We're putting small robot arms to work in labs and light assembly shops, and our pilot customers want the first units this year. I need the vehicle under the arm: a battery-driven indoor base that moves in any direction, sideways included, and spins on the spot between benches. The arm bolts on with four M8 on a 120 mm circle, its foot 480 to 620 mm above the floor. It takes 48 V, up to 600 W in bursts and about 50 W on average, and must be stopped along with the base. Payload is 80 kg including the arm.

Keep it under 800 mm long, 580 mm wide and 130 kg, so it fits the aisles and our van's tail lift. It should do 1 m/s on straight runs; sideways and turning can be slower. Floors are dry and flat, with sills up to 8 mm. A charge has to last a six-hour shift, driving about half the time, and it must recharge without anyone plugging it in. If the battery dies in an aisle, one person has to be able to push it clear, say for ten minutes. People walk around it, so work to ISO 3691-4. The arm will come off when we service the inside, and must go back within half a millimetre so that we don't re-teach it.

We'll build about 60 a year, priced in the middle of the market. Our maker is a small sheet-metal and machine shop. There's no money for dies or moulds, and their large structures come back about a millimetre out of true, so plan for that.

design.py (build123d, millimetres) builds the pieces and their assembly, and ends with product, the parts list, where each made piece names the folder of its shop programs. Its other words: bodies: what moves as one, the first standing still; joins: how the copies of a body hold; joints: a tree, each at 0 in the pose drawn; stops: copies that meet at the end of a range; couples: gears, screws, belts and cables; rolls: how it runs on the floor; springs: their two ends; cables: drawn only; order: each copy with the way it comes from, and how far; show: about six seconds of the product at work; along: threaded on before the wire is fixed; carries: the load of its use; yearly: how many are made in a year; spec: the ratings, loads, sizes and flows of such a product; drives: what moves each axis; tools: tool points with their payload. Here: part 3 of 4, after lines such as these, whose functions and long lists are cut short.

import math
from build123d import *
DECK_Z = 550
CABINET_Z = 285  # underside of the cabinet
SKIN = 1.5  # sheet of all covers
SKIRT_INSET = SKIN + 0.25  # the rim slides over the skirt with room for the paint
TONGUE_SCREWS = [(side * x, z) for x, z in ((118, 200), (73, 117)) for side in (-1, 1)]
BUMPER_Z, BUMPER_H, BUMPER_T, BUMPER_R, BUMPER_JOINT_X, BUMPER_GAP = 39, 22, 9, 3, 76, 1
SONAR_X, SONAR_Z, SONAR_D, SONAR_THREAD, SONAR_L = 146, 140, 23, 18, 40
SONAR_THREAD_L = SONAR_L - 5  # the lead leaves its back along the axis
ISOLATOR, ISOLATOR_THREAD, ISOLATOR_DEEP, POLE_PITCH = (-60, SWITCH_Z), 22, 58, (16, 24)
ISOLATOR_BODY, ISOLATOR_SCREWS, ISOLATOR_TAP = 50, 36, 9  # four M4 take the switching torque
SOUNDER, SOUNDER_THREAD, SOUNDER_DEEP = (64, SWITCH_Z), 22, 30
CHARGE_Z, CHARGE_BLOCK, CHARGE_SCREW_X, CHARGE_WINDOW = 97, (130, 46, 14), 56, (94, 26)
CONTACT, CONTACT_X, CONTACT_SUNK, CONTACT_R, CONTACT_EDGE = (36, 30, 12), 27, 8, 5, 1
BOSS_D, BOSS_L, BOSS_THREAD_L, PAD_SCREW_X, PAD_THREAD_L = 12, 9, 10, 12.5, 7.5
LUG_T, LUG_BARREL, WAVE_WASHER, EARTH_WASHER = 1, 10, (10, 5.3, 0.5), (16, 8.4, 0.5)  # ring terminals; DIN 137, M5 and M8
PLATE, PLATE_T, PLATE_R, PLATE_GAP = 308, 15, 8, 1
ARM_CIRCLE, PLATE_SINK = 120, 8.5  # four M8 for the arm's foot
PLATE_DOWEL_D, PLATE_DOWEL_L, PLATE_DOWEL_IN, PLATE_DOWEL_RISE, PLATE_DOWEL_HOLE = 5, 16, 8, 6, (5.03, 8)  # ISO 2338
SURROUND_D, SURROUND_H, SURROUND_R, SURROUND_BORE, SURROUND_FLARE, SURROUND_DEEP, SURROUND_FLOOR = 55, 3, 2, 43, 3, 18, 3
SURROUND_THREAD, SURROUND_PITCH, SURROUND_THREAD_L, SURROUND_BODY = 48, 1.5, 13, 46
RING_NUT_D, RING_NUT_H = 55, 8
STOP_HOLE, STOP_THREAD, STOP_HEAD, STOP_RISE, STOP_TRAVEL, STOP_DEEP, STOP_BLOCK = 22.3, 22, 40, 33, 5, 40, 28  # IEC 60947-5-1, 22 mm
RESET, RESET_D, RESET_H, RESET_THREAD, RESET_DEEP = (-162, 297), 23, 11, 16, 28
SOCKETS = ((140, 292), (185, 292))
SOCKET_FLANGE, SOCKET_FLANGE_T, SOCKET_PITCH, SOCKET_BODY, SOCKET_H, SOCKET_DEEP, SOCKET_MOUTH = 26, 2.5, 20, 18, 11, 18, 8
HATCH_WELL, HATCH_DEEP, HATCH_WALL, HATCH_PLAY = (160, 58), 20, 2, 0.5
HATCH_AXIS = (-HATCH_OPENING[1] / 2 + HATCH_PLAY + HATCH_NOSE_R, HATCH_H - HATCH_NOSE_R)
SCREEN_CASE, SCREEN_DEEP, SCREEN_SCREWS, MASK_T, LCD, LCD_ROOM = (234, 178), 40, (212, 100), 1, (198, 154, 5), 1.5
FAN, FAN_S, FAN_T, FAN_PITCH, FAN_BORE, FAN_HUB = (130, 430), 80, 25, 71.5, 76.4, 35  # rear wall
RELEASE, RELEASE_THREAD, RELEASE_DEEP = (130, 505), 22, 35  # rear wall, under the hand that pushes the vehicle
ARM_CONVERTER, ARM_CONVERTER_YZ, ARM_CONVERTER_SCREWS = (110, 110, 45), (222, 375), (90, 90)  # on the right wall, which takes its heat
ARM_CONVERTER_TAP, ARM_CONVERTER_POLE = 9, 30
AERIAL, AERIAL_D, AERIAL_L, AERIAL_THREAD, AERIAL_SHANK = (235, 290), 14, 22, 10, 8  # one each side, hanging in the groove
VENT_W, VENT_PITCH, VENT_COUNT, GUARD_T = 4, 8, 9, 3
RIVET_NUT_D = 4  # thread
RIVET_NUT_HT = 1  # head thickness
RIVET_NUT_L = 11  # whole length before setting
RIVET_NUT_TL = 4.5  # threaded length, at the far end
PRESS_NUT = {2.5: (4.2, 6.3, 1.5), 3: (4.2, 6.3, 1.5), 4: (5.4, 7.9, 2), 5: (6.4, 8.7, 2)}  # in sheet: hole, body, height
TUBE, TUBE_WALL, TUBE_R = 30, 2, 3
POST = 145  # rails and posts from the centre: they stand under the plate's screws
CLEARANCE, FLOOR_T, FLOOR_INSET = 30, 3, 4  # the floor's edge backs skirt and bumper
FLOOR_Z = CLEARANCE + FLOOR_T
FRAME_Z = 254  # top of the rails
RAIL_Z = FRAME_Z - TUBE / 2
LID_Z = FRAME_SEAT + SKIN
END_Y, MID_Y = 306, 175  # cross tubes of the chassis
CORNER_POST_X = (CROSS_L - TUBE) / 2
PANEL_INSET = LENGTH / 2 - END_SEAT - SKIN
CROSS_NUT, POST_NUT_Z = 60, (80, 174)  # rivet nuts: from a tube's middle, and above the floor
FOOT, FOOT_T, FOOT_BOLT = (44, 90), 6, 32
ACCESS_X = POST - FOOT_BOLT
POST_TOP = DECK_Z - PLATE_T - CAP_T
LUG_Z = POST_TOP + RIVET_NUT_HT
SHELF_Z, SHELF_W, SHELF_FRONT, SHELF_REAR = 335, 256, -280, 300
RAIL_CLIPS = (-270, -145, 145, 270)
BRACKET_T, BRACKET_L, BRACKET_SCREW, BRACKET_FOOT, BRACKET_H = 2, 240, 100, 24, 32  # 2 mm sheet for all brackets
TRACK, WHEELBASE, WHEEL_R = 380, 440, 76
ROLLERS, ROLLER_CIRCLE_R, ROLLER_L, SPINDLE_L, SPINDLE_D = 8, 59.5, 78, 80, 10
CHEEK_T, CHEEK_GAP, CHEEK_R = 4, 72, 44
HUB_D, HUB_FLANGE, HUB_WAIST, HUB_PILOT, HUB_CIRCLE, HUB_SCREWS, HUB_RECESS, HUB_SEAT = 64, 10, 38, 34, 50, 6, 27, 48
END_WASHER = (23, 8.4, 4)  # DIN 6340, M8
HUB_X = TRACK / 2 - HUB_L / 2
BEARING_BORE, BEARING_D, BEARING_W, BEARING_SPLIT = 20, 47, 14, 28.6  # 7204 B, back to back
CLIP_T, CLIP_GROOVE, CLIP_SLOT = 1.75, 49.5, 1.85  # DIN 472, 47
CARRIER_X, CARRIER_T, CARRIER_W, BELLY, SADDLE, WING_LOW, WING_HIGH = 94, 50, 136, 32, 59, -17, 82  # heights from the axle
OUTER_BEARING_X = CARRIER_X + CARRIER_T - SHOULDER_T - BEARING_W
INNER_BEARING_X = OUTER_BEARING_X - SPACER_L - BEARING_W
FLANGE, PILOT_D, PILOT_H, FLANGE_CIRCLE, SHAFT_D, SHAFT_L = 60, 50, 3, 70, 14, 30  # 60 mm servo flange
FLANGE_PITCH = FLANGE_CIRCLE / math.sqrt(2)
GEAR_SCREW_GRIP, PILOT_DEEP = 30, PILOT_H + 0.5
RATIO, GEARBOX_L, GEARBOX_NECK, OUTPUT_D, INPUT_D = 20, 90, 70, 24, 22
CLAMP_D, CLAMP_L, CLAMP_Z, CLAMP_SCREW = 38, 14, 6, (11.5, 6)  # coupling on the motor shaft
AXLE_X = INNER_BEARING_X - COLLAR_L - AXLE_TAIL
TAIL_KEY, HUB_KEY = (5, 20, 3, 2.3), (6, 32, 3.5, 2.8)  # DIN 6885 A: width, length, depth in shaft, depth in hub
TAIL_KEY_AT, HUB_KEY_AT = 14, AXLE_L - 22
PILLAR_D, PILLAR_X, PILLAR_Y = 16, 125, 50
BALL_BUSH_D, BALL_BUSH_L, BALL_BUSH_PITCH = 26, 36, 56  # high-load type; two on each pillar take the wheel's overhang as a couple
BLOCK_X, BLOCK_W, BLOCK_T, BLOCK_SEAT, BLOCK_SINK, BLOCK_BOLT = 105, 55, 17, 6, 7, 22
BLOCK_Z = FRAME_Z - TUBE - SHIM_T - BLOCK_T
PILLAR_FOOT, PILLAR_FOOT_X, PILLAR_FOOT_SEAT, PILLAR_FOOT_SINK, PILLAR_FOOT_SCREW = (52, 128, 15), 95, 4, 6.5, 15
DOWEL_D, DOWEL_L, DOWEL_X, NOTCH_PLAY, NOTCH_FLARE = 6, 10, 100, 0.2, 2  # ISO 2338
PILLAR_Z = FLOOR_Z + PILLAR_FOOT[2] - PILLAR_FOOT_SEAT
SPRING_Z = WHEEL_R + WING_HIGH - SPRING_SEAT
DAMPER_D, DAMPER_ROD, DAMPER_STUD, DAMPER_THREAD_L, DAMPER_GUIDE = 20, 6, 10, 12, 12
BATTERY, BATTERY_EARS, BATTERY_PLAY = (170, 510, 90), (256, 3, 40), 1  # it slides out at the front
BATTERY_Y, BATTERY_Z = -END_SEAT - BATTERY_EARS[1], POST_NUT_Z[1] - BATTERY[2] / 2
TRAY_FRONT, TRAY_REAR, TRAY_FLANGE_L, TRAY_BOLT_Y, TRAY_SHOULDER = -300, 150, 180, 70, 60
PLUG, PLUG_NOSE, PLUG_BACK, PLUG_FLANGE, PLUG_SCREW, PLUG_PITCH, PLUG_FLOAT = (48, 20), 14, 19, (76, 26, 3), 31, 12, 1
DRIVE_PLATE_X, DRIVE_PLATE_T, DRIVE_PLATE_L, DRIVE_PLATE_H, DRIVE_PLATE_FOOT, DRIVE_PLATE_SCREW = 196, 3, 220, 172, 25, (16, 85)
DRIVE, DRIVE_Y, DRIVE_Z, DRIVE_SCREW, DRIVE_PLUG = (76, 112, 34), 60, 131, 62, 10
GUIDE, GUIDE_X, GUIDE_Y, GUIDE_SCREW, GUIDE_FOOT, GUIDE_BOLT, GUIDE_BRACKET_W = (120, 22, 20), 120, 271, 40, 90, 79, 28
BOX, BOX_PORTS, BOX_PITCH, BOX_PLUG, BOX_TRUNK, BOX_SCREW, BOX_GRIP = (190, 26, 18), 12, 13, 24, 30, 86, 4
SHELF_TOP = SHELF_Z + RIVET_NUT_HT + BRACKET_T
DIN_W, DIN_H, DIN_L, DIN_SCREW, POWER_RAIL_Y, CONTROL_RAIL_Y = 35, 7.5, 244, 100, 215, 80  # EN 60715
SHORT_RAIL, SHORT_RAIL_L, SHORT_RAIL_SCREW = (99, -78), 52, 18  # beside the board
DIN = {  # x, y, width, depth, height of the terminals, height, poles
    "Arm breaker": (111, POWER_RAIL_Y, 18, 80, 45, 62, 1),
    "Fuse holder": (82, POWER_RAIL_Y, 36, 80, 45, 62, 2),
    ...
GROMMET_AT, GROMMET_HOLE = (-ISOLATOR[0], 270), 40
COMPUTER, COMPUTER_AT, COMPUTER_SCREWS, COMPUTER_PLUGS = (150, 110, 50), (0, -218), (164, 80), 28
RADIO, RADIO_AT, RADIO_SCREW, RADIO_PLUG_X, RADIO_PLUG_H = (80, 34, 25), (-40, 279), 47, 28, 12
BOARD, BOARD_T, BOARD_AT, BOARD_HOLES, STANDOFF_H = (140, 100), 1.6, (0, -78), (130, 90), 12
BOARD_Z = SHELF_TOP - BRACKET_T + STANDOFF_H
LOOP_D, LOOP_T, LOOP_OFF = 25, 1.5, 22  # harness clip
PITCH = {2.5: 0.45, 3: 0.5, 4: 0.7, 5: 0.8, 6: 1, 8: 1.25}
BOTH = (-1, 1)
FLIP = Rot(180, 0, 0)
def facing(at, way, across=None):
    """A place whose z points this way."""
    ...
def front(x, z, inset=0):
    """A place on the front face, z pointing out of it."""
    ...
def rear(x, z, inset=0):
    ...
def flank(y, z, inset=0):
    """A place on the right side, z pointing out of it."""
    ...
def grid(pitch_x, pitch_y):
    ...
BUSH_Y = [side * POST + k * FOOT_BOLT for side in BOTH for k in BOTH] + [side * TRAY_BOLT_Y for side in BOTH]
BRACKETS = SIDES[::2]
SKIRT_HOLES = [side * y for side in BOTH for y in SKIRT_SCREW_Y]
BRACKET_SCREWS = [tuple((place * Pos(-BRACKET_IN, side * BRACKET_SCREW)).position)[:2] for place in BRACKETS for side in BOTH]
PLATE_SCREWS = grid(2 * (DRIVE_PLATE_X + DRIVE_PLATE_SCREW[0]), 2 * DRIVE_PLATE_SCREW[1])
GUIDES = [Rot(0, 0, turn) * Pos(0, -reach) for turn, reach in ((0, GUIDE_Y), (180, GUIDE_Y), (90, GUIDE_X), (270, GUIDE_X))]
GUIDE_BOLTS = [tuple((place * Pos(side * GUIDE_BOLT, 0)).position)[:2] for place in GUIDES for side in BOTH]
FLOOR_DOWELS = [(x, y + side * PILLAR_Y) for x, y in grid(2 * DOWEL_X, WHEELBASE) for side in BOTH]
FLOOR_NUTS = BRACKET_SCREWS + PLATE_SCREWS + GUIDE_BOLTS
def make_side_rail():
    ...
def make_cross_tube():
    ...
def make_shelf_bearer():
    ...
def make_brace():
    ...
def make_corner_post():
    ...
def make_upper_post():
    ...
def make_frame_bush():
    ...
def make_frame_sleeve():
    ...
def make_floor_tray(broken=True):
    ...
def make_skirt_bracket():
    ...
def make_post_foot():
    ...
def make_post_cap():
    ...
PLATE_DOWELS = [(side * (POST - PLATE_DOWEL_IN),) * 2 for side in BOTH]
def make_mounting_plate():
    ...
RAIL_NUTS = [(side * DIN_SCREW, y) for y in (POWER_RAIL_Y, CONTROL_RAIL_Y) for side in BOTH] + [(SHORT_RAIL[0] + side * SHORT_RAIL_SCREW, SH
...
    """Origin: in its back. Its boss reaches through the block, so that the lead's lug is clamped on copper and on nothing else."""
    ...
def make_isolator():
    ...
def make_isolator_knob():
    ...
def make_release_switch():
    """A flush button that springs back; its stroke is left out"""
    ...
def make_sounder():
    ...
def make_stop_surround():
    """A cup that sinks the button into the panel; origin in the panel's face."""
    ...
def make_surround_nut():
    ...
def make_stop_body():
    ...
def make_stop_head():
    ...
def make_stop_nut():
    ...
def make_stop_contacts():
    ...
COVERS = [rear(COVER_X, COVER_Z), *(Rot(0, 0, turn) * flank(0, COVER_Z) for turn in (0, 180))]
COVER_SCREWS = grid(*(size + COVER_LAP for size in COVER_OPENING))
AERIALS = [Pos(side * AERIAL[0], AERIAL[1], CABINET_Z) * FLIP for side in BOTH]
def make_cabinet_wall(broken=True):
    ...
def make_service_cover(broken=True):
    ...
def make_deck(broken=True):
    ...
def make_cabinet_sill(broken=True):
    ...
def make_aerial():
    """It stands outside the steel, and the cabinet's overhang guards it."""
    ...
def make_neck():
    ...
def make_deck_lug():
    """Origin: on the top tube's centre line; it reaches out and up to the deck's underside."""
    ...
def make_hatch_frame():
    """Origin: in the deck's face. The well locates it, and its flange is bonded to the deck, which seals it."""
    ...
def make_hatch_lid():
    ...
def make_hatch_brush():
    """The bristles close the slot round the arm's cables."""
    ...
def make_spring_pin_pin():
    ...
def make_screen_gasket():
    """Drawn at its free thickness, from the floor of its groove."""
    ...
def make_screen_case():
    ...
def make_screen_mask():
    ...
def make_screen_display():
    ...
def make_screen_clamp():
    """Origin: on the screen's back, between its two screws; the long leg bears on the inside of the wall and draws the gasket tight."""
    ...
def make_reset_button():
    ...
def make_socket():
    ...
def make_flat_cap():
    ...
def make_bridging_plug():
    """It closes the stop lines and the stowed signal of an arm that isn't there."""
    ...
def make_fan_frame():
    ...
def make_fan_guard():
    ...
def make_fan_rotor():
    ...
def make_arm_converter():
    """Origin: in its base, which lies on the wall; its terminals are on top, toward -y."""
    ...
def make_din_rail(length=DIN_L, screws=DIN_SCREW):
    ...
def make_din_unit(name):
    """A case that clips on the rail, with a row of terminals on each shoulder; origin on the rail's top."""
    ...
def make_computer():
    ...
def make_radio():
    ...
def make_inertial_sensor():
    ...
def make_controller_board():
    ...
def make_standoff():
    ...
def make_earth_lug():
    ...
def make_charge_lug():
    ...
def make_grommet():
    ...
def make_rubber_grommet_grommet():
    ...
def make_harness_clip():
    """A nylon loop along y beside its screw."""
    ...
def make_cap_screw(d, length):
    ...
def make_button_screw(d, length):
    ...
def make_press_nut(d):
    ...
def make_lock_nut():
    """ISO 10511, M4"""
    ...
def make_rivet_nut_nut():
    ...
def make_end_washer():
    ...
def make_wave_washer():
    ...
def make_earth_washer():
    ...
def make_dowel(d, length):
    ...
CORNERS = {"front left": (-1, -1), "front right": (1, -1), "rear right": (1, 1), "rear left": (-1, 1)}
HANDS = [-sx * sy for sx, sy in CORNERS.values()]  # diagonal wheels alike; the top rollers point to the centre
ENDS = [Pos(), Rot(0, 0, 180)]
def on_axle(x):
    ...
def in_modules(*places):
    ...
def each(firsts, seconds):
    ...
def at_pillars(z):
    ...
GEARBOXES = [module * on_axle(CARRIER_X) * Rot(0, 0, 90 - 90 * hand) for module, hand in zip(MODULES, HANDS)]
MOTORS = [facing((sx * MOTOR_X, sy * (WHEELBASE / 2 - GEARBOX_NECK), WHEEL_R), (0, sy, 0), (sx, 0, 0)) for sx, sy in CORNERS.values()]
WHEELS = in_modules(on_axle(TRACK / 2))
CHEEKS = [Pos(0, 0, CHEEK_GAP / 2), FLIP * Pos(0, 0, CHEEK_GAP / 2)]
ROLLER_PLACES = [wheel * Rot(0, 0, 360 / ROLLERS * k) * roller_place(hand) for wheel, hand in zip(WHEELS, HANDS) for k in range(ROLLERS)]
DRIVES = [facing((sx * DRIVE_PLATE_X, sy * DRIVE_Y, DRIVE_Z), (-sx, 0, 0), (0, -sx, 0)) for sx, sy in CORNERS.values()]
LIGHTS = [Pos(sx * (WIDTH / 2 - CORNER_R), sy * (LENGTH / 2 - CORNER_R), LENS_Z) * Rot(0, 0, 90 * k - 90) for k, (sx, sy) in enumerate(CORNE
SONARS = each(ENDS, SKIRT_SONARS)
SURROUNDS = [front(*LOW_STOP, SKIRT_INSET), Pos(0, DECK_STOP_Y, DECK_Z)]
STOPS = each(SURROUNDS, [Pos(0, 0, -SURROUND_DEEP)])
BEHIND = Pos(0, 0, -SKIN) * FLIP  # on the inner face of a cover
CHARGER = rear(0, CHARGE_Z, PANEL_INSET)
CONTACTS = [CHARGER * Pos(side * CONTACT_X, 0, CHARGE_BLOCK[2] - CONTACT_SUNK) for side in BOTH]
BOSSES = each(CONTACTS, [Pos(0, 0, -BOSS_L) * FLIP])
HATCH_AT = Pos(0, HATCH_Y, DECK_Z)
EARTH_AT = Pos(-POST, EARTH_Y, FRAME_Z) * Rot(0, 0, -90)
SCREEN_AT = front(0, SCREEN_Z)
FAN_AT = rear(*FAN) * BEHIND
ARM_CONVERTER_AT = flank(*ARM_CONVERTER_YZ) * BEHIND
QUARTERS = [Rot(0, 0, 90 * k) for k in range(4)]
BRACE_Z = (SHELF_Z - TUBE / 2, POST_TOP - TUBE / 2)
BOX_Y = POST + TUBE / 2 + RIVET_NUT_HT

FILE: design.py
BOXES = [end * facing((0, -BOX_Y, BRACE_Z[0]), (0, -1, 0), (1, 0, 0)) for end in ENDS]  # under the shelf, out of the battery's way
POST_NUTS = [[(facing((sx * CORNER_POST_X, sy * (END_Y + TUBE / 2), z), (0, sy, 0)), f"Corner post-{2 + sx + (sy > 0)}") for sx in BOTH for z in heights]
             for sy, heights in ((-1, POST_NUT_Z[1:]), (1, POST_NUT_Z))]
RIVET_NUTS = {  # by what they hold: place and tube of each
    "battery": POST_NUTS[0],
    "panel": POST_NUTS[1],
    "plug": [(Pos(side * CROSS_NUT, MID_Y, FRAME_Z), "Cross tube-6") for side in BOTH],
    "boxes": [(place * Pos(side * BOX_SCREW, 0, -RIVET_NUT_HT), f"Shelf bearer-{k + 1}") for k, place in enumerate(BOXES) for side in BOTH],
    "lid": [(Pos(x, y, FRAME_Z), f"Side rail-{1 + (x > 0)}") for x, y in grid(2 * POST, 2 * END_Y)],
    "rail clips": [(end * facing((-POST - TUBE / 2, y, RAIL_Z), (-1, 0, 0), (0, 0, -1)), f"Side rail-{k + 1}") for k, end in enumerate(ENDS) for y in RAIL_CLIPS],
    "brace clips": [(facing((sx * (POST + TUBE / 2), sy * CROSS_NUT, BRACE_Z[0]), (sx, 0, 0), (0, sy, 0)), f"Brace-{1 + (sx < 0)}") for sx, sy in grid(2, 2)],
    "shelf": [(Pos(x, y, SHELF_Z), f"Shelf bearer-{1 + (y > 0)}") for x, y in grid(2 * ACCESS_X, 2 * POST)],
    "deck": [(place * Pos(POST, side * CROSS_NUT, POST_TOP), f"Brace-{k}") for place, k in zip(QUARTERS, (3, 6, 4, 5)) for side in BOTH],
}
SOCKET_SCREWS = [Pos(*at, DECK_Z) * Pos(x, y) for at in SOCKETS for x, y in grid(SOCKET_PITCH, SOCKET_PITCH)]
PRESS_NUTS = {  # by thread: place and sheet of each
    2.5: [(place * BEHIND, "Deck-1") for place in SOCKET_SCREWS],
    3: [(front(*at, SKIRT_INSET) * BEHIND, "Front skirt-1") for at in TONGUE_SCREWS],
    4: [*((place * Pos(0, 0, -BRACKET_T) * BEHIND, f"Skirt bracket-{k // len(SKIRT_HOLES) + 1}") for k, place in enumerate(SKIRT_SCREWS)),
        *((place * Pos(0, 0, -SKIRT_INSET - BRACKET_T) * BEHIND, f"Lid lug-{k + 1}") for k, place in enumerate(RIM_SCREWS)),
        *((place * Pos(0, side * DRIVE_SCREW, -DRIVE_PLATE_T) * FLIP, f"Drive plate-{1 + (sx < 0)}") for place, (sx, _) in zip(DRIVES, CORNERS.values()) for side in BOTH),
        *((PLUG_AT * Pos(side * PLUG_SCREW, 0, -BRACKET_T) * FLIP, "Plug bracket-1") for side in BOTH),
        *((Pos(x, y, SHELF_TOP - BRACKET_T) * FLIP, "Shelf-1") for x, y in SHELF_NUTS),
        *((place * Pos(x, y) * BEHIND, "Cabinet wall-1") for place in COVERS for x, y in COVER_SCREWS)],
    5: [(Pos(x, y, CLEARANCE) * FLIP, "Floor tray-1") for x, y in FLOOR_NUTS],
}


def on_nuts(use, thick=0):
    """Places on the heads of these rivet nuts, or on a piece so thick that lies on them."""
    return [place * Pos(0, 0, RIVET_NUT_HT + thick) for place, _ in RIVET_NUTS[use]]


CLIPS = on_nuts("rail clips") + on_nuts("brace clips")


def on_rail(name):
    return Pos(*DIN[name][:2], SHELF_TOP + DIN_H)


if __name__ == "__main__":
    side_rail, cross_tube, brace, corner_post, upper_post = make_side_rail(), make_cross_tube(), make_brace(), make_corner_post(), make_upper_post()
    frame_bush, frame_sleeve, post_foot, post_cap, bearer = make_frame_bush(), make_frame_sleeve(), make_post_foot(), make_post_cap(), make_shelf_bearer()
    carrier, top_block, pillar_foot, pillar, spring = make_carrier(), make_top_block(), make_pillar_foot(), make_pillar(), make_spring()
    rebound_pad, bump_pad, ball_bush, damper_body, damper_rod = make_rebound_pad(), make_bump_pad(), make_ball_bush(), make_damper_body(), make_damper_rod()
    bush_spacer, block_shim, floor_dowel, plate_dowel = make_bush_spacer(), make_block_shim(), make_dowel(DOWEL_D, DOWEL_L), make_dowel(PLATE_DOWEL_D, PLATE_DOWEL_L)
    axle, spacer, bearing_inner, bearing_outer, circlip = make_axle(), make_spacer(), make_bearing_inner(), make_bearing_outer(), make_circlip()
    tail_key, hub_key, end_washer, outer_spacer = make_key(*TAIL_KEY[:2]), make_key(*HUB_KEY[:2]), make_end_washer(), make_outer_spacer()
    gearbox, gearbox_output, gearbox_input = make_gearbox(), make_gearbox_output(), make_gearbox_input()
    motor, motor_brake, motor_encoder, motor_shaft = make_motor(), make_motor_brake(), make_motor_encoder(), make_motor_shaft()

    hub, right_cheek, left_cheek, roller, spindle = make_hub(), make_right_hand_cheek(), make_left_hand_cheek(), make_roller(), make_roller_spindle()
    skirt_bracket, drive_plate, servo_drive, box = make_skirt_bracket(), make_drive_plate(), make_servo_drive(), make_distribution_box()
    sensor_bracket, guide_sensor, lens, led_module = make_sensor_bracket(), make_guide_sensor(), make_light_lens(), make_led_module()
    bumper, short_bumper, bumper_grommet = make_bumper(), make_short_bumper(), make_rubber_grommet_grommet()
    sonar, sonar_nut, nut_m22, contact = make_sonar(), make_panel_nut(SONAR_THREAD, 24, 4), make_panel_nut(ISOLATOR_THREAD, 27, 5), make_charging_contact()
    surround, surround_nut, charge_lug, wave_washer = make_stop_surround(), make_surround_nut(), make_charge_lug(), make_wave_washer()
    service_cover, aerial, aerial_nut = make_service_cover(), make_aerial(), make_panel_nut(AERIAL_THREAD, 14, 3)
    stop_body, stop_head, stop_nut, stop_contacts = make_stop_body(), make_stop_head(), make_stop_nut(), make_stop_contacts()
    deck_lug, hatch_pin, screen_clamp, socket, fan_nut = make_deck_lug(), make_spring_pin_pin(), make_screen_clamp(), make_socket(), make_lock_nut()
    din_rail, contactor, standoff, harness_clip = make_din_rail(), make_din_unit("Contactor-1"), make_standoff(), make_harness_clip()
    cap = {size: make_cap_screw(*size) for size in ((4, 16), (5, 10), (5, 16), (5, 40), (6, 16), (8, 20), (8, 50))}
    button = {size: make_button_screw(*size) for size in ((2.5, 6), (3, 6), (4, 6), (4, 8), (4, 12), (4, 16), (4, 35), (5, 8), (5, 12), (6, 12))}
    lid_lug, rivet_nut, press_nut = make_lid_lug(), make_rivet_nut_nut(), {d: make_press_nut(d) for d in PRESS_NUT}
    bearings = in_modules(on_axle(INNER_BEARING_X), on_axle(OUTER_BEARING_X))
    flange_holes = [Pos(x, y) for x, y in grid(FLANGE_PITCH, FLANGE_PITCH)]
    clamps = [SCREEN_AT * end * Pos(SCREEN_SCREWS[0] / 2, 0, -SCREEN_DEEP) for end in ENDS]
    assembly = Compound(children=[
        Pos(0, 0, FLOOR_Z) * make_floor_tray(),  # Floor tray-1
        *[Pos(x, y, FLOOR_Z + TUBE) * Rot(0, 0, 90 + math.copysign(90, y)) * corner_post for x, y in grid(2 * CORNER_POST_X, 2 * END_Y)],  # Corner post
        *[end * Pos(-POST, 0, RAIL_Z) * side_rail for end in ENDS],  # Side rail
        *[place * cross_tube for place in each(ENDS, [Pos(0, -END_Y, FLOOR_Z + TUBE / 2), Pos(0, -END_Y, RAIL_Z) * Rot(90, 0, 0), Pos(0, -MID_Y, RAIL_Z)])],  # Cross tube
        *[Pos(side * POST, y, FRAME_Z) * frame_bush for side in BOTH for y in BUSH_Y],  # Frame bush
        EARTH_AT * frame_bush,  # Frame bush
        *[place * frame_sleeve for place in in_modules(*[Pos(POST, side * BLOCK_BOLT, FRAME_Z) for side in BOTH])],  # Frame sleeve
        *[Pos(x, y, FRAME_Z) * post_foot for x, y in grid(2 * POST, 2 * POST)],  # Post foot
        *[Pos(x, y, FRAME_Z + FOOT_T) * Rot(0, 0, 90 + math.copysign(90, x)) * upper_post for x, y in grid(2 * POST, 2 * POST)],  # Upper post
        *[Pos(x, y, POST_TOP) * Rot(0, 0, math.degrees(math.atan2(y, x)) - 45) * post_cap for x, y in grid(2 * POST, 2 * POST)],  # Post cap
        *[end * Pos(0, -POST, BRACE_Z[0]) * bearer for end in ENDS],  # Shelf bearer
        *[end * Pos(POST, 0, z) * Rot(0, 0, 90) * brace for z in BRACE_Z for end in ENDS],  # Brace
        *[end * Pos(0, -POST, BRACE_Z[1]) * brace for end in ENDS],  # Brace
        *[Pos(side * POST, y, FRAME_Z + FOOT_T) * cap[8, 20] for side in BOTH for y in BUSH_Y[:4]],  # Foot bolt
        *[place * rivet_nut for nuts in RIVET_NUTS.values() for place, _ in nuts],  # Rivet nut
        *[place * press_nut[2.5] for place, _ in PRESS_NUTS[2.5]],  # Press nut M2.5
        *[place * press_nut[3] for place, _ in PRESS_NUTS[3]],  # Press nut M3
        *[place * press_nut[4] for place, _ in PRESS_NUTS[4]],  # Press nut M4
        *[place * press_nut[5] for place, _ in PRESS_NUTS[5]],  # Press nut M5
        *[Pos(x, y, CLEARANCE) * floor_dowel for x, y in FLOOR_DOWELS],  # Floor dowel
        *[Pos(x, y, DECK_Z - PLATE_T + PLATE_DOWEL_RISE - PLATE_DOWEL_L) * plate_dowel for x, y in PLATE_DOWELS],  # Plate dowel
        Pos(0, 0, DECK_Z) * make_mounting_plate(),  # Mounting plate-1
        *[Pos(x, y, DECK_Z - PLATE_SINK) * cap[8, 20] for x, y in grid(2 * POST, 2 * POST)],  # Plate screw
        *[place * carrier for place in in_modules(Pos(CARRIER_X, 0, WHEEL_R))],  # Carrier
        *[place * ball_bush for place in in_modules(*at_pillars(WHEEL_R + WING_LOW), *at_pillars(WHEEL_R + WING_LOW + BALL_BUSH_PITCH))],  # Ball bush
        *[place * bush_spacer for place in in_modules(*at_pillars(WHEEL_R + WING_LOW + BALL_BUSH_L))],  # Bush spacer
        *[place * pillar for place in in_modules(*at_pillars(PILLAR_Z))],  # Pillar
        *[place * pillar_foot for place in in_modules(Pos(PILLAR_X, 0, FLOOR_Z))],  # Pillar foot
        *[place * rebound_pad for place in in_modules(*at_pillars(FLOOR_Z + PILLAR_FOOT[2]))],  # Rebound pad
        *[place * spring for place in in_modules(*at_pillars(SPRING_Z))],  # Spring
        *[place * top_block for place in in_modules(Pos(PILLAR_X, 0, BLOCK_Z))],  # Top block
        *[place * block_shim for place in in_modules(Pos(POST, 0, BLOCK_Z + BLOCK_T))],  # Block shim
        *[place * damper_body for place in in_modules(Pos(PILLAR_X, 0, BLOCK_Z))],  # Damper body
        *[place * damper_rod for place in in_modules(Pos(PILLAR_X, 0, WHEEL_R + SADDLE))],  # Damper rod
        *[place * bump_pad for place in in_modules(Pos(PILLAR_X, 0, WHEEL_R + SADDLE))],  # Bump pad
        *[place * FLIP * cap[6, 16] for place in in_modules(*at_pillars(FLOOR_Z + PILLAR_FOOT_SINK))],  # Pillar screw
        *[place * cap[6, 16] for place in in_modules(*[Pos(PILLAR_X, k * PILLAR_Y, BLOCK_Z + BLOCK_T - BLOCK_SINK) for k in (-1, 0, 1)])],  # Block screw
        *[place * cap[8, 50] for place in in_modules(*[Pos(POST, side * BLOCK_BOLT, FRAME_Z) for side in BOTH])],  # Module bolt
        *[place * FLIP * button[6, 12] for place in in_modules(*[Pos(PILLAR_X + x, y, CLEARANCE) for x, y in grid(2 * PILLAR_FOOT_SCREW, 2 * PILLAR_Y)])],  # Floor screw
        *[place * bearing_outer for place in bearings],  # Bearing outer ring
        *[place * bearing_inner for place in bearings],  # Bearing inner ring
        *[place * spacer for place in in_modules(on_axle(INNER_BEARING_X + BEARING_W), on_axle(OUTER_BEARING_X + BEARING_W))],  # Spacer
        *[place * outer_spacer for place in in_modules(on_axle(INNER_BEARING_X + BEARING_W))],  # Outer spacer
        *[place * circlip for place in in_modules(on_axle(INNER_BEARING_X - CLIP_T))],  # Circlip
        *[place * axle for place in in_modules(on_axle(AXLE_X))],  # Axle
        *[place * tail_key for place in in_modules(Pos(AXLE_X + TAIL_KEY_AT, 0, WHEEL_R - SHAFT_D / 2 + TAIL_KEY[2]) * FLIP)],  # Tail key
        *[place * hub_key for place in in_modules(Pos(AXLE_X + HUB_KEY_AT, 0, WHEEL_R - BEARING_BORE / 2 + HUB_KEY[2]) * FLIP)],  # Hub key
        *[place * gearbox for place in GEARBOXES],  # Gearbox
        *[place * gearbox_output for place in in_modules(on_axle(CARRIER_X))],  # Gearbox output
        *[place * gearbox_input for place in MOTORS],  # Gearbox input
        *[place * CLAMP_SCREW_AT * cap[4, 16] for place in MOTORS],  # Clamp screw
        *[place * cap[5, 40] for place in each(in_modules(on_axle(CARRIER_X + GEAR_SCREW_GRIP)), flange_holes)],  # Gearbox screw
        *[place * motor for place in MOTORS],  # Motor
        *[place * motor_brake for place in MOTORS],  # Motor brake
        *[place * motor_encoder for place in MOTORS],  # Motor encoder
        *[place * motor_shaft for place in MOTORS],  # Motor shaft
        *[place * Pos(0, 0, -7) * FLIP * cap[5, 16] for place in each(MOTORS, flange_holes)],  # Motor screw
        *[place * hub for place in in_modules(on_axle(HUB_X))],  # Hub
        *[place * right_cheek for wheel, hand in zip(WHEELS, HANDS) if hand > 0 for place in each([wheel], CHEEKS)],  # Right hand cheek
        *[place * left_cheek for wheel, hand in zip(WHEELS, HANDS) if hand < 0 for place in each([wheel], CHEEKS)],  # Left hand cheek
        *[place * Rot(0, 0, 360 / HUB_SCREWS * k) * Pos(HUB_CIRCLE / 2, 0, CHEEK_T) * button[6, 12] for place in each(WHEELS, CHEEKS) for k in range(HUB_SCREWS)],  # Cheek screw
        *[place * roller for place in ROLLER_PLACES],  # Roller
        *[place * spindle for place in ROLLER_PLACES],  # Roller spindle
        *[place * Pos(0, 0, SPINDLE_L / 2 + CHEEK_T) * button[5, 12] for place in each(ROLLER_PLACES, [Pos(), FLIP])],  # Roller screw
        *[place * end_washer for place in in_modules(on_axle(HUB_X + HUB_SEAT))],  # End washer
        *[place * cap[8, 20] for place in in_modules(on_axle(HUB_X + HUB_SEAT + END_WASHER[2]))],  # End screw
        Pos(0, 0, FRAME_Z) * make_battery_tray(),  # Battery tray-1
        *[Pos(x, y, FRAME_Z + BRACKET_T) * cap[8, 20] for x, y in grid(2 * POST, 2 * TRAY_BOLT_Y)],  # Tray bolt
        Pos() * make_plug_bracket(),  # Plug bracket-1
        *[place * button[4, 16] for place in on_nuts("plug", BRACKET_T)],  # Plug bracket screw
        PLUG_AT * make_battery_plug(),  # Battery plug-1
        *[PLUG_AT * Pos(side * PLUG_SCREW, 0, PLUG_FLANGE[2]) * button[4, 8] for side in BOTH],  # Plug screw
        Pos(0, BATTERY_Y, POST_NUT_Z[1]) * make_battery(),  # Battery-1
        *[place * button[4, 16] for place in on_nuts("battery", BATTERY_EARS[1])],  # Battery screw
        *[end * Pos(DRIVE_PLATE_X, 0, FLOOR_Z) * drive_plate for end in ENDS],  # Drive plate
        *[Pos(x, y, FLOOR_Z + DRIVE_PLATE_T) * button[5, 8] for x, y in PLATE_SCREWS],  # Drive plate screw
        *[place * servo_drive for place in DRIVES],  # Servo drive
        *[place * button[4, 8] for place in each(DRIVES, [Pos(0, side * DRIVE_SCREW, 3) for side in BOTH])],  # Drive screw
        *[place * Pos(0, 0, FLOOR_Z) * sensor_bracket for place in GUIDES],  # Sensor bracket
        *[place * Pos(0, 0, CLEARANCE + GUIDE[2]) * guide_sensor for place in GUIDES],  # Guide sensor
        *[place * Pos(side * GUIDE_SCREW, 0, FLOOR_Z + GUIDE_TOP) * button[4, 8] for place in GUIDES for side in BOTH],  # Guide screw
        *[Pos(x, y, FLOOR_Z + BRACKET_T) * button[5, 8] for x, y in GUIDE_BOLTS],  # Sensor bracket screw
        *[Pos(0, 0, FLOOR_Z) * place * skirt_bracket for place in BRACKETS],  # Skirt bracket
        *[Pos(x, y, FLOOR_Z + BRACKET_T) * button[5, 8] for x, y in BRACKET_SCREWS],  # Bracket screw
        *[place * box for place in BOXES],  # Distribution box
        *[place * button[4, 16] for place in on_nuts("boxes", BOX_GRIP)],  # Box screw
        *[place * harness_clip for place in CLIPS],  # Harness clip
        *[place * Pos(0, 0, 2 * LOOP_T) * button[4, 16] for place in CLIPS],  # Clip screw
        Pos() * make_front_skirt(),  # Front skirt-1
        Rot(0, 0, 180) * make_rear_skirt(),  # Rear skirt-1
        *[place * button[4, 8] for place in SKIRT_SCREWS],  # Skirt screw
        *[Pos(0, 0, BUMPER_Z) * end * bumper for end in ENDS],  # Bumper
        *[Pos(0, 0, BUMPER_Z) * end * short_bumper for end in ENDS],  # Short bumper
        *[place * bumper_grommet for place in each(ENDS, BUMPER_LEADS)],  # Bumper grommet
        *[place * lens for place in LIGHTS],  # Light lens
        *[place * led_module for place in LIGHTS],  # LED module
        *[place * sonar for place in SONARS],  # Ultrasonic sensor
        *[place * BEHIND * sonar_nut for place in SONARS],  # Sensor nut
        rear(0, 0, PANEL_INSET) * make_service_panel(),  # Service panel-1
        *[place * button[4, 16] for place in on_nuts("panel", SKIN)],  # Panel screw
        CHARGER * make_charging_block(),  # Charging block-1
        *[place * contact for place in CONTACTS],  # Charging contact
        *[place * Pos(side * PAD_SCREW_X, 0, CONTACT_SUNK - CHARGE_BLOCK[2]) * FLIP * button[4, 12] for place in CONTACTS for side in BOTH],  # Pad screw
        *[place * charge_lug for place in BOSSES],  # Charge lug
        *[place * Pos(0, 0, LUG_T) * wave_washer for place in BOSSES],  # Contact washer
        *[place * Pos(0, 0, LUG_T + WAVE_WASHER[2]) * cap[5, 10] for place in BOSSES],  # Contact screw
        *[CHARGER * Pos(side * CHARGE_SCREW_X, 0) * BEHIND * button[4, 12] for side in BOTH],  # Charging block screw
        rear(*ISOLATOR, PANEL_INSET) * make_isolator(),  # Isolator-1
        rear(*ISOLATOR, PANEL_INSET) * nut_m22,  # Isolator nut-1
        *[rear(*ISOLATOR, PANEL_INSET) * Pos(x, y) * button[4, 8] for x, y in grid(ISOLATOR_SCREWS, ISOLATOR_SCREWS)],  # Isolator screw
        rear(*ISOLATOR, PANEL_INSET) * make_isolator_knob(),  # Isolator knob-1
        rear(*SOUNDER, PANEL_INSET) * make_sounder(),  # Sounder-1
        rear(*SOUNDER, PANEL_INSET) * BEHIND * nut_m22,  # Sounder nut-1
        *[place * surround for place in SURROUNDS],  # Stop surround
        *[place * BEHIND * surround_nut for place in SURROUNDS],  # Surround nut
        *[place * stop_body for place in STOPS],  # Stop body
        *[place * stop_head for place in STOPS],  # Stop head
        *[place * Pos(0, 0, -SURROUND_FLOOR) * stop_nut for place in STOPS],  # Stop nut
        *[place * stop_contacts for place in STOPS],  # Stop contacts
        Pos() * make_front_rim(),  # Front rim-1
        Rot(0, 0, 180) * make_rear_rim(),  # Rear rim-1
        *[front(*at) * button[3, 6] for at in TONGUE_SCREWS],  # Tongue screw
        *[place * button[4, 8] for place in RIM_SCREWS],  # Rim screw
        Pos(0, 0, LID_Z) * make_chassis_lid(),  # Chassis lid-1
        *[place * lid_lug for place in LID_LUGS],  # Lid lug
        *[place * button[4, 16] for place in on_nuts("lid", SKIN)],  # Lid screw
        Pos(0, 0, SHELF_TOP) * make_shelf(),  # Shelf-1
        *[place * button[4, 16] for place in on_nuts("shelf", BRACKET_T)],  # Shelf screw
        EARTH_AT * make_earth_lug(),  # Earth lug-1
        EARTH_AT * Pos(0, 0, LUG_T) * make_earth_washer(),  # Earth washer-1
        EARTH_AT * Pos(0, 0, LUG_T + EARTH_WASHER[2]) * cap[8, 20],  # Earth screw-1
        Pos(*GROMMET_AT, SHELF_TOP) * make_grommet(),  # Grommet-1
        *[Pos(0, y, SHELF_TOP) * din_rail for y in (POWER_RAIL_Y, CONTROL_RAIL_Y)],  # DIN rail
        Pos(*SHORT_RAIL, SHELF_TOP) * make_din_rail(SHORT_RAIL_L, SHORT_RAIL_SCREW),  # Short rail-1
        *[Pos(x, y, SHELF_TOP + 1) * button[4, 6] for x, y in RAIL_NUTS],  # Rail screw
        on_rail("Fuse holder") * make_din_unit("Fuse holder"),  # Fuse holder-1
        *[on_rail(f"Contactor-{k}") * contactor for k in (1, 2)],  # Contactor
        on_rail("Precharge module") * make_din_unit("Precharge module"),  # Precharge module-1
        on_rail("Arm breaker") * make_din_unit("Arm breaker"),  # Arm breaker-1
        on_rail("Bus terminals") * make_din_unit("Bus terminals"),  # Bus terminals-1
        on_rail("Converter 24 V") * make_din_unit("Converter 24 V"),  # Converter 24 V-1
        on_rail("Converter 12 V") * make_din_unit("Converter 12 V"),  # Converter 12 V-1
        on_rail("Control terminals") * make_din_unit("Control terminals"),  # Control terminals-1
        on_rail("Buffer battery") * make_din_unit("Buffer battery"),  # Buffer battery-1
        on_rail("Brake chopper") * make_din_unit("Brake chopper"),  # Brake chopper-1
        on_rail("Safety relay") * make_din_unit("Safety relay"),  # Safety relay-1
        on_rail("Speed monitor") * make_din_unit("Speed monitor"),  # Speed monitor-1
        Pos(*COMPUTER_AT, SHELF_TOP) * make_computer(),  # Computer-1
        Pos(*RADIO_AT, SHELF_TOP) * make_radio(),  # Radio-1
        Pos(0, 0, SHELF_TOP) * make_inertial_sensor(),  # Inertial sensor-1
        *[Pos(x, y, SHELF_TOP + 2) * button[4, 6] for x, y in CASE_NUTS],  # Case screw
        *[Pos(x, y, SHELF_TOP - BRACKET_T) * standoff for x, y in STANDOFFS],  # Standoff
        Pos(*BOARD_AT, BOARD_Z) * make_controller_board(),  # Controller board-1
        *[Pos(x, y, BOARD_Z + BOARD_T) * button[3, 6] for x, y in STANDOFFS],  # Board screw
        Pos(0, 0, LID_Z) * make_neck(),  # Neck-1
        Pos(0, 0, CABINET_Z) * make_cabinet_sill(),  # Cabinet sill-1
        Pos() * make_cabinet_wall(),  # Cabinet wall-1
        *[place * service_cover for place in COVERS],  # Service cover
        *[place * Pos(x, y, SKIN) * button[4, 6] for place in COVERS for x, y in COVER_SCREWS],  # Cover screw
        rear(*RELEASE) * make_release_switch(),  # Release switch-1
        rear(*RELEASE) * BEHIND * nut_m22,  # Release nut-1
        *[place * aerial for place in AERIALS],  # Aerial
        *[place * BEHIND * aerial_nut for place in AERIALS],  # Aerial nut
        Pos(0, 0, DECK_Z) * make_deck(),  # Deck-1
        *[place * Pos(POST, 0, LUG_Z) * deck_lug for place in QUARTERS],  # Deck lug
        *[place * button[4, 16] for place in on_nuts("deck", BRACKET_T)],  # Lug screw
        SCREEN_AT * make_screen_case(),  # Screen case-1
        SCREEN_AT * make_screen_gasket(),  # Screen gasket-1
        SCREEN_AT * make_screen_mask(),  # Screen mask-1
        SCREEN_AT * make_screen_display(),  # Screen display-1
        *[place * screen_clamp for place in clamps],  # Screen clamp
        *[place * Pos(0, side * SCREEN_SCREWS[1] / 2, -BRACKET_T) * FLIP * button[4, 8] for place in clamps for side in BOTH],  # Screen screw
        HATCH_AT * make_hatch_frame(),  # Hatch frame-1
        HATCH_AT * make_hatch_lid(),  # Hatch lid-1
        HATCH_AT * make_hatch_brush(),  # Hatch brush-1
        *[HATCH_AT * facing((side * HATCH_WELL[0] / 2, *HATCH_AXIS), (side, 0, 0)) * hatch_pin for side in BOTH],  # Hatch pin
        Pos(*RESET, DECK_Z) * make_reset_button(),  # Reset button-1
        Pos(*RESET, DECK_Z) * BEHIND * make_panel_nut(RESET_THREAD, 19, 3),  # Reset nut-1
        Pos(*SOCKETS[0], DECK_Z) * socket,  # Arm socket-1
        Pos(*SOCKETS[0], DECK_Z + SOCKET_H) * make_flat_cap(),  # Arm cap-1
        Pos(*SOCKETS[1], DECK_Z) * socket,  # Service socket-1
        Pos(*SOCKETS[1], DECK_Z + SOCKET_H) * make_bridging_plug(),  # Bridging plug-1
        *[place * Pos(0, 0, SOCKET_FLANGE_T) * button[2.5, 6] for place in SOCKET_SCREWS],  # Socket screw
        FAN_AT * make_fan_frame(),  # Fan frame-1
        FAN_AT * make_fan_rotor(),  # Fan rotor-1
        FAN_AT * Pos(0, 0, FAN_T) * make_fan_guard(),  # Fan guard-1
        *[rear(*FAN) * Pos(x, y) * button[4, 35] for x, y in grid(FAN_PITCH, FAN_PITCH)],  # Fan screw
        *[FAN_AT * Pos(x, y, FAN_T + GUARD_T) * fan_nut for x, y in grid(FAN_PITCH, FAN_PITCH)],  # Fan nut
        ARM_CONVERTER_AT * make_arm_converter(),  # Arm converter-1
        *[flank(*ARM_CONVERTER_YZ) * Pos(x, y) * button[4, 8] for x, y in grid(*ARM_CONVERTER_SCREWS)],  # Arm converter screw
    ])


# ================================================================ Product
UP, DOWN, FORE, AFT = [0, 0, 1], [0, 0, -1], [0, -1, 0], [0, 1, 0]
WHITE, BLUE, FRAME_GREY = "#ecece8 paint", "#2a72c0 paint", "dark grey paint"
TUBE_STEEL, SHEET_STEEL, GALVANISED, SHAFT_STEEL = "mild steel S235", "steel DC01", "galvanised steel DX51D", "steel C45"
ALUMINIUM, BENT_ALUMINIUM, ACETAL = "aluminium 6061-T6", "aluminium 5052-H32", "acetal (POM)"
GEARBOX = "right-angle planetary gearbox 60 mm, 20:1, 35 N m, keyed hollow output 14 with lip seal"
MOTOR = "brushless servo motor 60 mm, 48 V 200 W, 0.64 N m at 3000 rpm, with 24 V spring brake and 2500 line encoder"
ROLLER = "Mecanum roller 33 x 78, polyurethane 95 Shore A on a steel core with two sealed needle bearings and thrust washers, 100 kg"
BEARING = "angular contact ball bearing 7204 B-2RS, 20 x 47 x 14, universal, light preload in pairs"
DAMPER = "hydraulic damper 20 x 48, stroke 24, 1 N s/mm"
STOP = "emergency stop button 22 mm, short body, 40 mm ribbed head, twist release, 2 NC"
SCREEN_UNIT = "touch panel 9.7 inch, 24 V 8 W, RS-232"
ISOLATOR_UNIT = "battery isolator switch, 2 poles, 80 V 100 A, M22 bush and four M4 on a 36 square"
SONAR_UNIT = "ultrasonic proximity sensor M18, short body 43 long, axial lead, 24 V 0.5 W, 1 m, 30 degree beam, two switching outputs"
RELEASE_UNIT = "push button 22 mm, flush, momentary, 1 changeover, 24 V 3 A"
AERIAL_UNIT = "stub aerial 2.4 and 5 GHz, panel mount M10, with lead"
SOUNDER_UNIT = "panel buzzer 22 mm, 24 V 0.5 W"
RESET_UNIT = "push button 16 mm, momentary, red, 1 NO, 24 V 3 A"
FAN_UNIT = "axial fan 80 x 80 x 25, 24 V, 64 m3/h"
SERVICE_UNIT = "flanged panel socket 18 mm, 12 contacts, 250 V 5 A, push-pull, with bridging plug"
ARM_UNIT = "flanged panel socket 18 mm, 2 power contacts 250 V 25 A and a pilot that makes last and breaks first, with cap"

EDGE_UNIT = "safety edge 22 x 9, hollow EPDM profile on acrylic foam tape, trips in 1.5, overtravel 4.5, with 8k2 end resistor and lead, 24 V"


def made(name, material, finish, **more):
    return {name: {"folder": name.lower().replace(" ", "_"), "material": material, "finish": finish, **more}}


def bought(name, what, material, finish, grams, *threads, **more):
    return {name: {"bought": what, "material": material, "finish": finish, "grams": grams, **({"threads": list(threads)} if threads else {}), **more}}


def standard(what, *names, finish="zinc steel"):
    return {name: {"bought": what, "finish": finish} for name in names}


def thread(d, start, end, male=False, pitch=None):
    start, end = ([0, 0, at] if isinstance(at, (int, float)) else list(at) for at in (start, end))
    return {"male": male, "d": d, "pitch": pitch or PITCH[d], "from": start, "to": end}


def some(name, count, batch=0):
    """The copies of a piece that belong to one module, wheel or end."""
    return [f"{name}-{batch * count + k + 1}" for k in range(count)]


def put(copies, way=None, travel=30, **more):
    copies = [copies] if isinstance(copies, str) else copies
    return {"put": copies, **({"from": list(way), "travel": travel} if way else {}), **more}


def aside(name, steps, way, travel):
    return [{"group": name, "steps": steps}, put("@" + name, way, travel)]


def point(place, *at):
    return [round(v, 4) for v in (place * Pos(*at)).position]


def way_of(place, sign=1):
    return [round(sign * v, 6) for v in place.z_axis.direction]


FLANGE_HOLES = grid(FLANGE_PITCH, FLANGE_PITCH)
GEAR_AXIS = FLANGE / 2 - GEARBOX_L
pieces = {}
for entry in (
    *(made(name, TUBE_STEEL, FRAME_GREY) for name in ("Floor tray", "Corner post", "Side rail", "Cross tube", "Shelf bearer", "Brace", "Frame bush", "Frame sleeve", "Post foot", "Upper post", "Post cap")),
    *(made(name, SHEET_STEEL, WHITE) for name in ("Front rim", "Rear rim", "Chassis lid", "Lid lug", "Neck", "Cabinet sill", "Cabinet wall", "Service cover", "Deck", "Deck lug")),
    *(made(name, SHEET_STEEL, BLUE) for name in ("Front skirt", "Rear skirt", "Service panel")),
    *(made(name, GALVANISED, "zinc steel") for name in ("Shelf", "Battery tray", "Plug bracket", "Skirt bracket", "Screen clamp")),
    *(made(name, ALUMINIUM, "aluminium") for name in ("Carrier", "Top block", "Pillar foot", "Bush spacer")),
    made("Mounting plate", ALUMINIUM, "aluminium"),
    *(made(name, BENT_ALUMINIUM, "aluminium") for name in ("Drive plate", "Sensor bracket", "Block shim")),
    made("Pillar", "hardened shaft steel", "ground steel"),
    made("Spring", "spring steel", "blackened steel"),
    *(made(name, "rubber NR", "black rubber") for name in ("Rebound pad", "Bump pad")),
    *(made(name, SHAFT_STEEL, "blackened steel") for name in ("Axle", "Hub", "Spacer", "Outer spacer")),
    *(made(name, TUBE_STEEL, "zinc steel") for name in ("Right hand cheek", "Left hand cheek")),
    made("Light lens", "acrylic", "#f6f9fa plastic"),
    made("Stop surround", ACETAL, "white plastic", threads=[thread(SURROUND_THREAD, -SKIN, -SURROUND_THREAD_L, True, SURROUND_PITCH)]),
    made("Surround nut", ACETAL, "white plastic", threads=[thread(SURROUND_THREAD, 0, RING_NUT_H, False, SURROUND_PITCH)]),
    *(made(name, "PA12", "#f0f2f0 paint") for name in ("Hatch frame", "Hatch lid")),
    made("Charging block", ACETAL, "black plastic"),
    made("Charging contact", "copper", "nickel"),
    made("Controller board", "FR4", "green plastic"),
    bought("Gearbox", GEARBOX, "aluminium and steel", "black paint", 1100, *(thread(5, (x, y, 0), (x, y, -12)) for x, y in FLANGE_HOLES),
           *(thread(5, (x, GEARBOX_NECK, GEAR_AXIS + z), (x, GEARBOX_NECK - 12, GEAR_AXIS + z)) for x, z in FLANGE_HOLES)),
    bought("Gearbox output", GEARBOX, "steel", "ground steel", 250),
    bought("Gearbox input", GEARBOX, "steel", "ground steel", 130, thread(4, *((CLAMP_SCREW[0], y, CLAMP_Z + CLAMP_L / 2) for y in (-0.75, -14)))),
    bought("Motor", MOTOR, "aluminium, iron and copper", "black paint", 700),
    bought("Motor brake", MOTOR, "steel", "dark grey paint", 350),
    bought("Motor encoder", MOTOR, "aluminium", "#8a1c1c paint", 80),
    bought("Motor shaft", MOTOR, "steel", "ground steel", 220),
    bought("Roller", ROLLER, "polyurethane", "#d9822b plastic", 85),
    bought("Roller spindle", ROLLER, "steel", "zinc steel", 45, *(thread(5, side * SPINDLE_L / 2, side * (SPINDLE_L / 2 - 12)) for side in BOTH)),
    bought("Ball bush", "high-load linear ball bush 16 x 26 x 36, self-aligning, with paired ball tracks, 2200 N", "bearing steel", "ground steel", 45),
    bought("Damper body", DAMPER, "steel", "blackened steel", 85, thread(6, BLOCK_SEAT, BLOCK_SEAT - 14)),
    bought("Damper rod", DAMPER, "steel", "chrome", 12, thread(6, -DAMPER_STUD, 0, True)),
    bought("Bearing outer ring", BEARING, "bearing steel", "ground steel", 75),
    bought("Bearing inner ring", BEARING, "bearing steel", "ground steel", 35),
    bought("Circlip", "bore circlip DIN 472 47 x 1.75, groove 49.5 x 1.85", "spring steel", "blackened spring steel", 6.5, flexible=True),
    bought("Tail key", "parallel key DIN6885 A 5 x 5 x 20, steel C45", "steel C45", "bright steel", 3.7),
    bought("Hub key", "parallel key DIN6885 A 6 x 6 x 32, steel C45", "steel C45", "bright steel", 8.7),
    bought("End washer", "heavy washer DIN 6340 M8, 23 x 4, hardened", "steel", "blackened steel", 11.3),
    bought("Battery", "slide-in LiFePO4 battery pack 51.2 V 30 Ah, with 50 A fuse, protection board (BMS) with CAN, thermistor, and a charge port behind a 20 A fuse and a blocking switch", "cells in a steel case", "#27374d paint", 15000),
    bought("Battery plug", "floating drawer connector, 4 power and 3 signal poles, 80 V 100 A", "pbt and copper", "black plastic", 100),
    bought("Servo drive", "servo drive 48 V, 10 A rated, 30 A peak, CANopen, with 24 V logic supply, quick-stop input, two-channel safe torque off, "
          "and looped-through brake line and encoder signals", "aluminium", "black paint", 300),
    bought("Guide sensor", "magnetic guide sensor bar, 24 V 1 W, CAN", "potted aluminium", "yellow paint", 90, *(thread(4, (side * GUIDE_SCREW, 0, 0), (side * GUIDE_SCREW, 0, -9)) for side in BOTH)),
    bought("Distribution box", "sensor distribution box, 12 x M8, two M12 trunks, 24 V 4 A", "pa6", "grey plastic", 170),
    bought("Harness clip", "nylon P-clip 25 mm, 12 wide, M4, black", "pa6", "black plastic", 2.6),
    bought("Grommet", "rubber grommet for a 40 mm hole, 40 x 32, 2 mm panel", "rubber", "black rubber", 6.9, flexible=True),
    bought("Bumper grommet", "rubber grommet for a 6 mm hole, 6 x 4, 1.5 mm panel", "rubber", "black rubber", 0.2, flexible=True),
    bought("Bumper", EDGE_UNIT + ", 660 long", "rubber EPDM", "#d3d5d5 rubber", 80),
    bought("Short bumper", EDGE_UNIT + ", 508 long", "rubber EPDM", "#d3d5d5 rubber", 62),
    bought("LED module", "flexible LED module 24 V 1.5 W, self-adhesive", "pc", "white plastic", 8),
    bought("Ultrasonic sensor", SONAR_UNIT, "pbt", "black plastic", 22, thread(SONAR_THREAD, 0, -SONAR_THREAD_L, True, 1)),
    bought("Sensor nut", SONAR_UNIT, "pa6", "black plastic", 1.2, thread(SONAR_THREAD, 0, 4, False, 1)),
    bought("Isolator", ISOLATOR_UNIT, "pa6", "black plastic", 160, thread(ISOLATOR_THREAD, -SKIN, 8, True, 1.5),
           *(thread(4, (x, y, -SKIN), (x, y, -SKIN - ISOLATOR_TAP)) for x, y in grid(ISOLATOR_SCREWS, ISOLATOR_SCREWS))),
    bought("Isolator nut", ISOLATOR_UNIT, "brass", "nickel", 10, thread(ISOLATOR_THREAD, 0, 5, False, 1.5)),
    bought("Isolator knob", ISOLATOR_UNIT, "pa6", "red plastic", 7),
    bought("Release switch", RELEASE_UNIT, "pa6", "black plastic", 28, thread(RELEASE_THREAD, 0, -15, True, 1.5)),
    bought("Release nut", RELEASE_UNIT, "pa6", "black plastic", 1.5, thread(RELEASE_THREAD, 0, 5, False, 1.5)),
    bought("Sounder", SOUNDER_UNIT, "abs", "black plastic", 18, thread(SOUNDER_THREAD, 0, -15, True, 1.5)),
    bought("Sounder nut", SOUNDER_UNIT, "pa6", "black plastic", 1.5, thread(SOUNDER_THREAD, 0, 5, False, 1.5)),
    bought("Stop body", STOP, "pa6", "black plastic", 14, thread(STOP_THREAD, -13, -0.5, True, 1.5)),
    bought("Stop head", STOP, "pa6", "#c01420 plastic", 14),
    bought("Stop nut", STOP, "pa6", "grey plastic", 4, thread(STOP_THREAD, -6, 0, False, 1.5)),
    bought("Stop contacts", STOP, "pa6", "grey plastic", 28),
    bought("DIN rail", "mounting rail EN 60715 35 x 7.5, 244 long", "steel", "zinc steel", 85),
    bought("Short rail", "mounting rail EN 60715 35 x 7.5, 52 long", "steel", "zinc steel", 18),
    bought("Fuse holder", "rail fuse holder, 2 poles with linked inputs, with fuses 32 A (drives) and 10 A (converters), 80 V", "pa6", "white plastic", 130),
    bought("Arm breaker", "rail electronic circuit breaker 16 A, 80 V DC, with current-limited start, enable input and back-up fuse", "pa6", "white plastic", 90),
    bought("Contactor", "contactor 80 V DC 80 A, three poles with paralleling links, coil 24 V 3 W, with mirror contact", "pa6", "grey plastic", 380),
    bought("Precharge module", "precharge resistor module 47 ohm 50 W, with thermal cut-out", "pa6", "dark grey plastic", 90),
    bought("Bus terminals", "rail distribution block, 2 poles of 7 ways, 100 A", "pa6", "grey plastic", 170),
    bought("Converter 24 V", "DC-DC converter 48 V to 24 V, 120 W", "aluminium", "aluminium", 480),
    bought("Converter 12 V", "DC-DC converter 48 V to 12 V, 60 W", "pc", "dark grey plastic", 220),
    bought("Arm converter", "DC-DC buck-boost converter, 36-75 V to 48 V, 600 W, potted, cooled through its base", "aluminium", "aluminium", 900,
           *(thread(4, (x, y, 0), (x, y, ARM_CONVERTER_TAP)) for x, y in grid(*ARM_CONVERTER_SCREWS))),
    bought("Control terminals", "rail distribution block, 4 pairs of ways, 24 V 10 A", "pa6", "blue plastic", 80),
    bought("Buffer battery", "rail buffer battery LiFePO4 24 V 1.1 Ah, with charger, 3 A fuse, protection board and thermistor", "cells in a plastic case", "grey plastic", 480),
    bought("Brake chopper", "rail brake chopper for a 48 V bus, switching at 60 V, with resistor 2.7 ohm, 1 kJ, and thermal cut-out", "aluminium", "aluminium", 350),
    bought("Safety relay", "configurable safety relay, two channels, 24 V 3 W, 20 inputs of which four for safety edges, manual reset, instant and delayed outputs, "
           "CAN for its status, and a safe bus for its modules", "pa6", "yellow plastic", 320),
    bought("Speed monitor", "safe motion module of the safety relay, 24 V 3 W: speed, direction and braking ramp of four encoders, "
           "two-channel outputs for safe torque off", "pa6", "yellow plastic", 250),
    bought("Computer", "fanless industrial computer, 12 V 30 W", "aluminium", "black paint", 950),
    bought("Radio", "wireless client with two aerial sockets, 12 V 4 W", "aluminium", "dark grey paint", 130),
    bought("Aerial", AERIAL_UNIT, "abs", "black plastic", 9, thread(AERIAL_THREAD, 0, -AERIAL_SHANK, True, 0.75)),
    bought("Aerial nut", AERIAL_UNIT, "brass", "nickel", 2.3, thread(AERIAL_THREAD, 0, 3, False, 0.75)),
    bought("Inertial sensor", "inertial sensor, 6 axes, 5 V 0.3 W, serial", "aluminium", "red paint", 40),
    bought("Earth lug", "crimp ring terminal M8, 10 mm2", "copper", "tin", 4.5),
    bought("Charge lug", "crimp ring terminal M5, 4 mm2", "copper", "tin", 1.6),
    bought("Screen case", SCREEN_UNIT, "aluminium", "#8d8b86 paint", 1000, *(thread(4, (x, y, -SCREEN_DEEP), (x, y, 9 - SCREEN_DEEP)) for x, y in grid(*SCREEN_SCREWS))),
    bought("Screen gasket", "closed-cell EPDM foam gasket 248 x 192, 5 x 3, self-adhesive", "foam", "black rubber", 2),
    bought("Screen mask", SCREEN_UNIT, "pc", "black plastic", 19),
    bought("Screen display", SCREEN_UNIT, "glass", "#b4ced6 plastic", 250),
    bought("Hatch brush", "brush strip 122 x 10, self-adhesive", "pa6", "black plastic", 6),
    bought("Hatch pin", "slotted spring pin ISO 8752 3 x 16, heavy duty, 6.32 kN", "spring steel", "oiled spring steel", 0.528, flexible=True),
    bought("Reset button", RESET_UNIT, "pc", "#f0303c plastic", 12, thread(RESET_THREAD, 0, -12, True, 1)),
    bought("Reset nut", RESET_UNIT, "brass", "nickel", 2.5, thread(RESET_THREAD, 0, 3, False, 1)),
    bought("Service socket", SERVICE_UNIT, "zinc", "chrome", 30),
    bought("Bridging plug", SERVICE_UNIT, "pa6 and brass", "black plastic", 9),
    bought("Arm socket", ARM_UNIT, "zinc", "chrome", 30),
    bought("Arm cap", ARM_UNIT, "rubber", "black rubber", 2.5),
    bought("Fan frame", FAN_UNIT, "pbt, glass-filled", "black plastic", 44),
    bought("Fan rotor", FAN_UNIT, "pbt, glass-filled", "dark grey plastic", 30),
    bought("Fan guard", "finger guard 80 x 80 x 3", "pa6", "black plastic", 10),
    bought("Rivet nut", "blind rivet nut M4, flat head, sheet 0.5-3, steel", "zinc steel", "zinc steel", 1.38,
           thread(RIVET_NUT_D, RIVET_NUT_HT + RIVET_NUT_TL - RIVET_NUT_L, RIVET_NUT_HT - RIVET_NUT_L)),
    *(standard(f"CLINCH M{d}", f"Press nut M{d}") for d in PRESS_NUT),
    standard("STANDOFF M3x12", "Standoff"),
    standard("ISO4762 M8x20", "Foot bolt", "Plate screw", "End screw", "Tray bolt", finish="blackened steel"),
    standard("ISO4762 M8x50", "Module bolt", finish="blackened steel"),
    standard(f"ISO2338 {DOWEL_D}x{DOWEL_L}", "Floor dowel", finish="ground steel"),
    standard(f"ISO2338 {PLATE_DOWEL_D}x{PLATE_DOWEL_L}", "Plate dowel", finish="ground steel"),
    standard("ISO4762 M6x16", "Pillar screw", "Block screw", finish="blackened steel"),
    standard("ISO4762 M4x16", "Clamp screw", finish="blackened steel"),
    standard("ISO4762 M5x40", "Gearbox screw", finish="blackened steel"),
    standard("ISO4762 M5x16", "Motor screw"),
    standard("ISO4762 M5x10", "Contact screw"),
    standard("DIN137 M5", "Contact washer"),
    standard("DIN137 M8", "Earth washer"),
    standard("ISO4762 M8x20", "Earth screw"),
    standard("ISO7380 M6x12", "Floor screw", "Cheek screw"),
    standard("ISO7380 M5x12", "Roller screw"),
    standard("ISO7380 M5x8", "Drive plate screw", "Sensor bracket screw", "Bracket screw"),
    standard("ISO7380 M4x6", "Rail screw", "Case screw", "Cover screw"),
    standard("ISO7380 M4x8", "Drive screw", "Guide screw", "Screen screw", "Plug screw", "Rim screw", "Skirt screw", "Isolator screw", "Arm converter screw"),
    standard("ISO7380 M4x12", "Charging block screw", "Pad screw"),
    standard("ISO7380 M4x16", "Lid screw", "Shelf screw", "Lug screw", "Clip screw", "Box screw", "Battery screw", "Panel screw", "Plug bracket screw"),
    standard("ISO7380 M4x35", "Fan screw"),
    standard("ISO10511 M4", "Fan nut"),
    standard("ISO7380 M3x6", "Tongue screw", "Board screw"),
    standard("ISO7380 M2.5x6", "Socket screw"),
):
    pieces.update(entry)

bodies, joints, stops, couples, springs, drives, joins = {"chassis": ["Floor tray-1"]}, [], [], [], [], [], []


def set_nuts(name, nuts, hosts, how):
    """Sets those of the nuts that these pieces take, one step for each way in."""
    ways = {}
    for k, (place, host) in enumerate(nuts):
        if host.startswith(hosts):
            ways.setdefault(tuple(way_of(place)), []).append(f"{name}-{k + 1}")
            joins.append([f"{name}-{k + 1}", host, how])
    return [put(copies, way, 15) for way, copies in ways.items()]


def riveted(*tubes):
    """Set after coating. They are drawn as sold, without the collar that folds behind the wall"""
    return set_nuts("Rivet nut", sum(RIVET_NUTS.values(), []), tubes, "crimp")


def with_nuts(sheet):
    """A sheet and its press nuts, which clinch themselves: the sheet flows into an undercut that is left off"""
    return [put(sheet), *(step for d, nuts in PRESS_NUTS.items() for step in set_nuts(f"Press nut M{d}", nuts, sheet, "press"))]


# ---- Chassis frame, MIG-welded in a jig
EARTH_BUSH = f"Frame bush-{2 * len(BUSH_Y) + 1}"
order = [*with_nuts("Floor tray-1"), put(["Cross tube-1", "Cross tube-4"], UP), put(some("Corner post", 4), UP), put(["Cross tube-2", "Cross tube-5"], UP),
         put(some("Side rail", 2), UP, 40), put(["Cross tube-3", "Cross tube-6"], UP, 40), put([*some("Frame bush", 2 * len(BUSH_Y)), EARTH_BUSH, *some("Frame sleeve", 8)], UP, 35),
         *riveted("Corner post", "Cross tube", "Side rail"), put(some("Floor dowel", len(FLOOR_DOWELS)), DOWN, 15)]
for k, (sx, sy) in enumerate(grid(2, 2)):
    rail, end = f"Side rail-{1 + (sx > 0)}", 3 * (sy > 0)
    joins += [[f"Corner post-{k + 1}", f"Cross tube-{end + n}", "weld"] for n in (1, 2)]
    joins += [[f"Cross tube-{end + n}", rail, "weld"] for n in (2, 3)]
joins += [[f"Cross tube-{k}", "Floor tray-1", "weld"] for k in (1, 4)]
joins += [[bush, f"Side rail-{side + 1}", "weld"] for side in (0, 1) for bush in some("Frame bush", len(BUSH_Y), side)]  # in their chamfers, dressed flush
joins.append([EARTH_BUSH, "Side rail-1", "weld"])  # its face is kept free of paint
joins += [[dowel, "Floor tray-1", how] for dowel in some("Floor dowel", len(FLOOR_DOWELS)) for how in ("press", "glue")]  # retaining compound, as the plate is thin
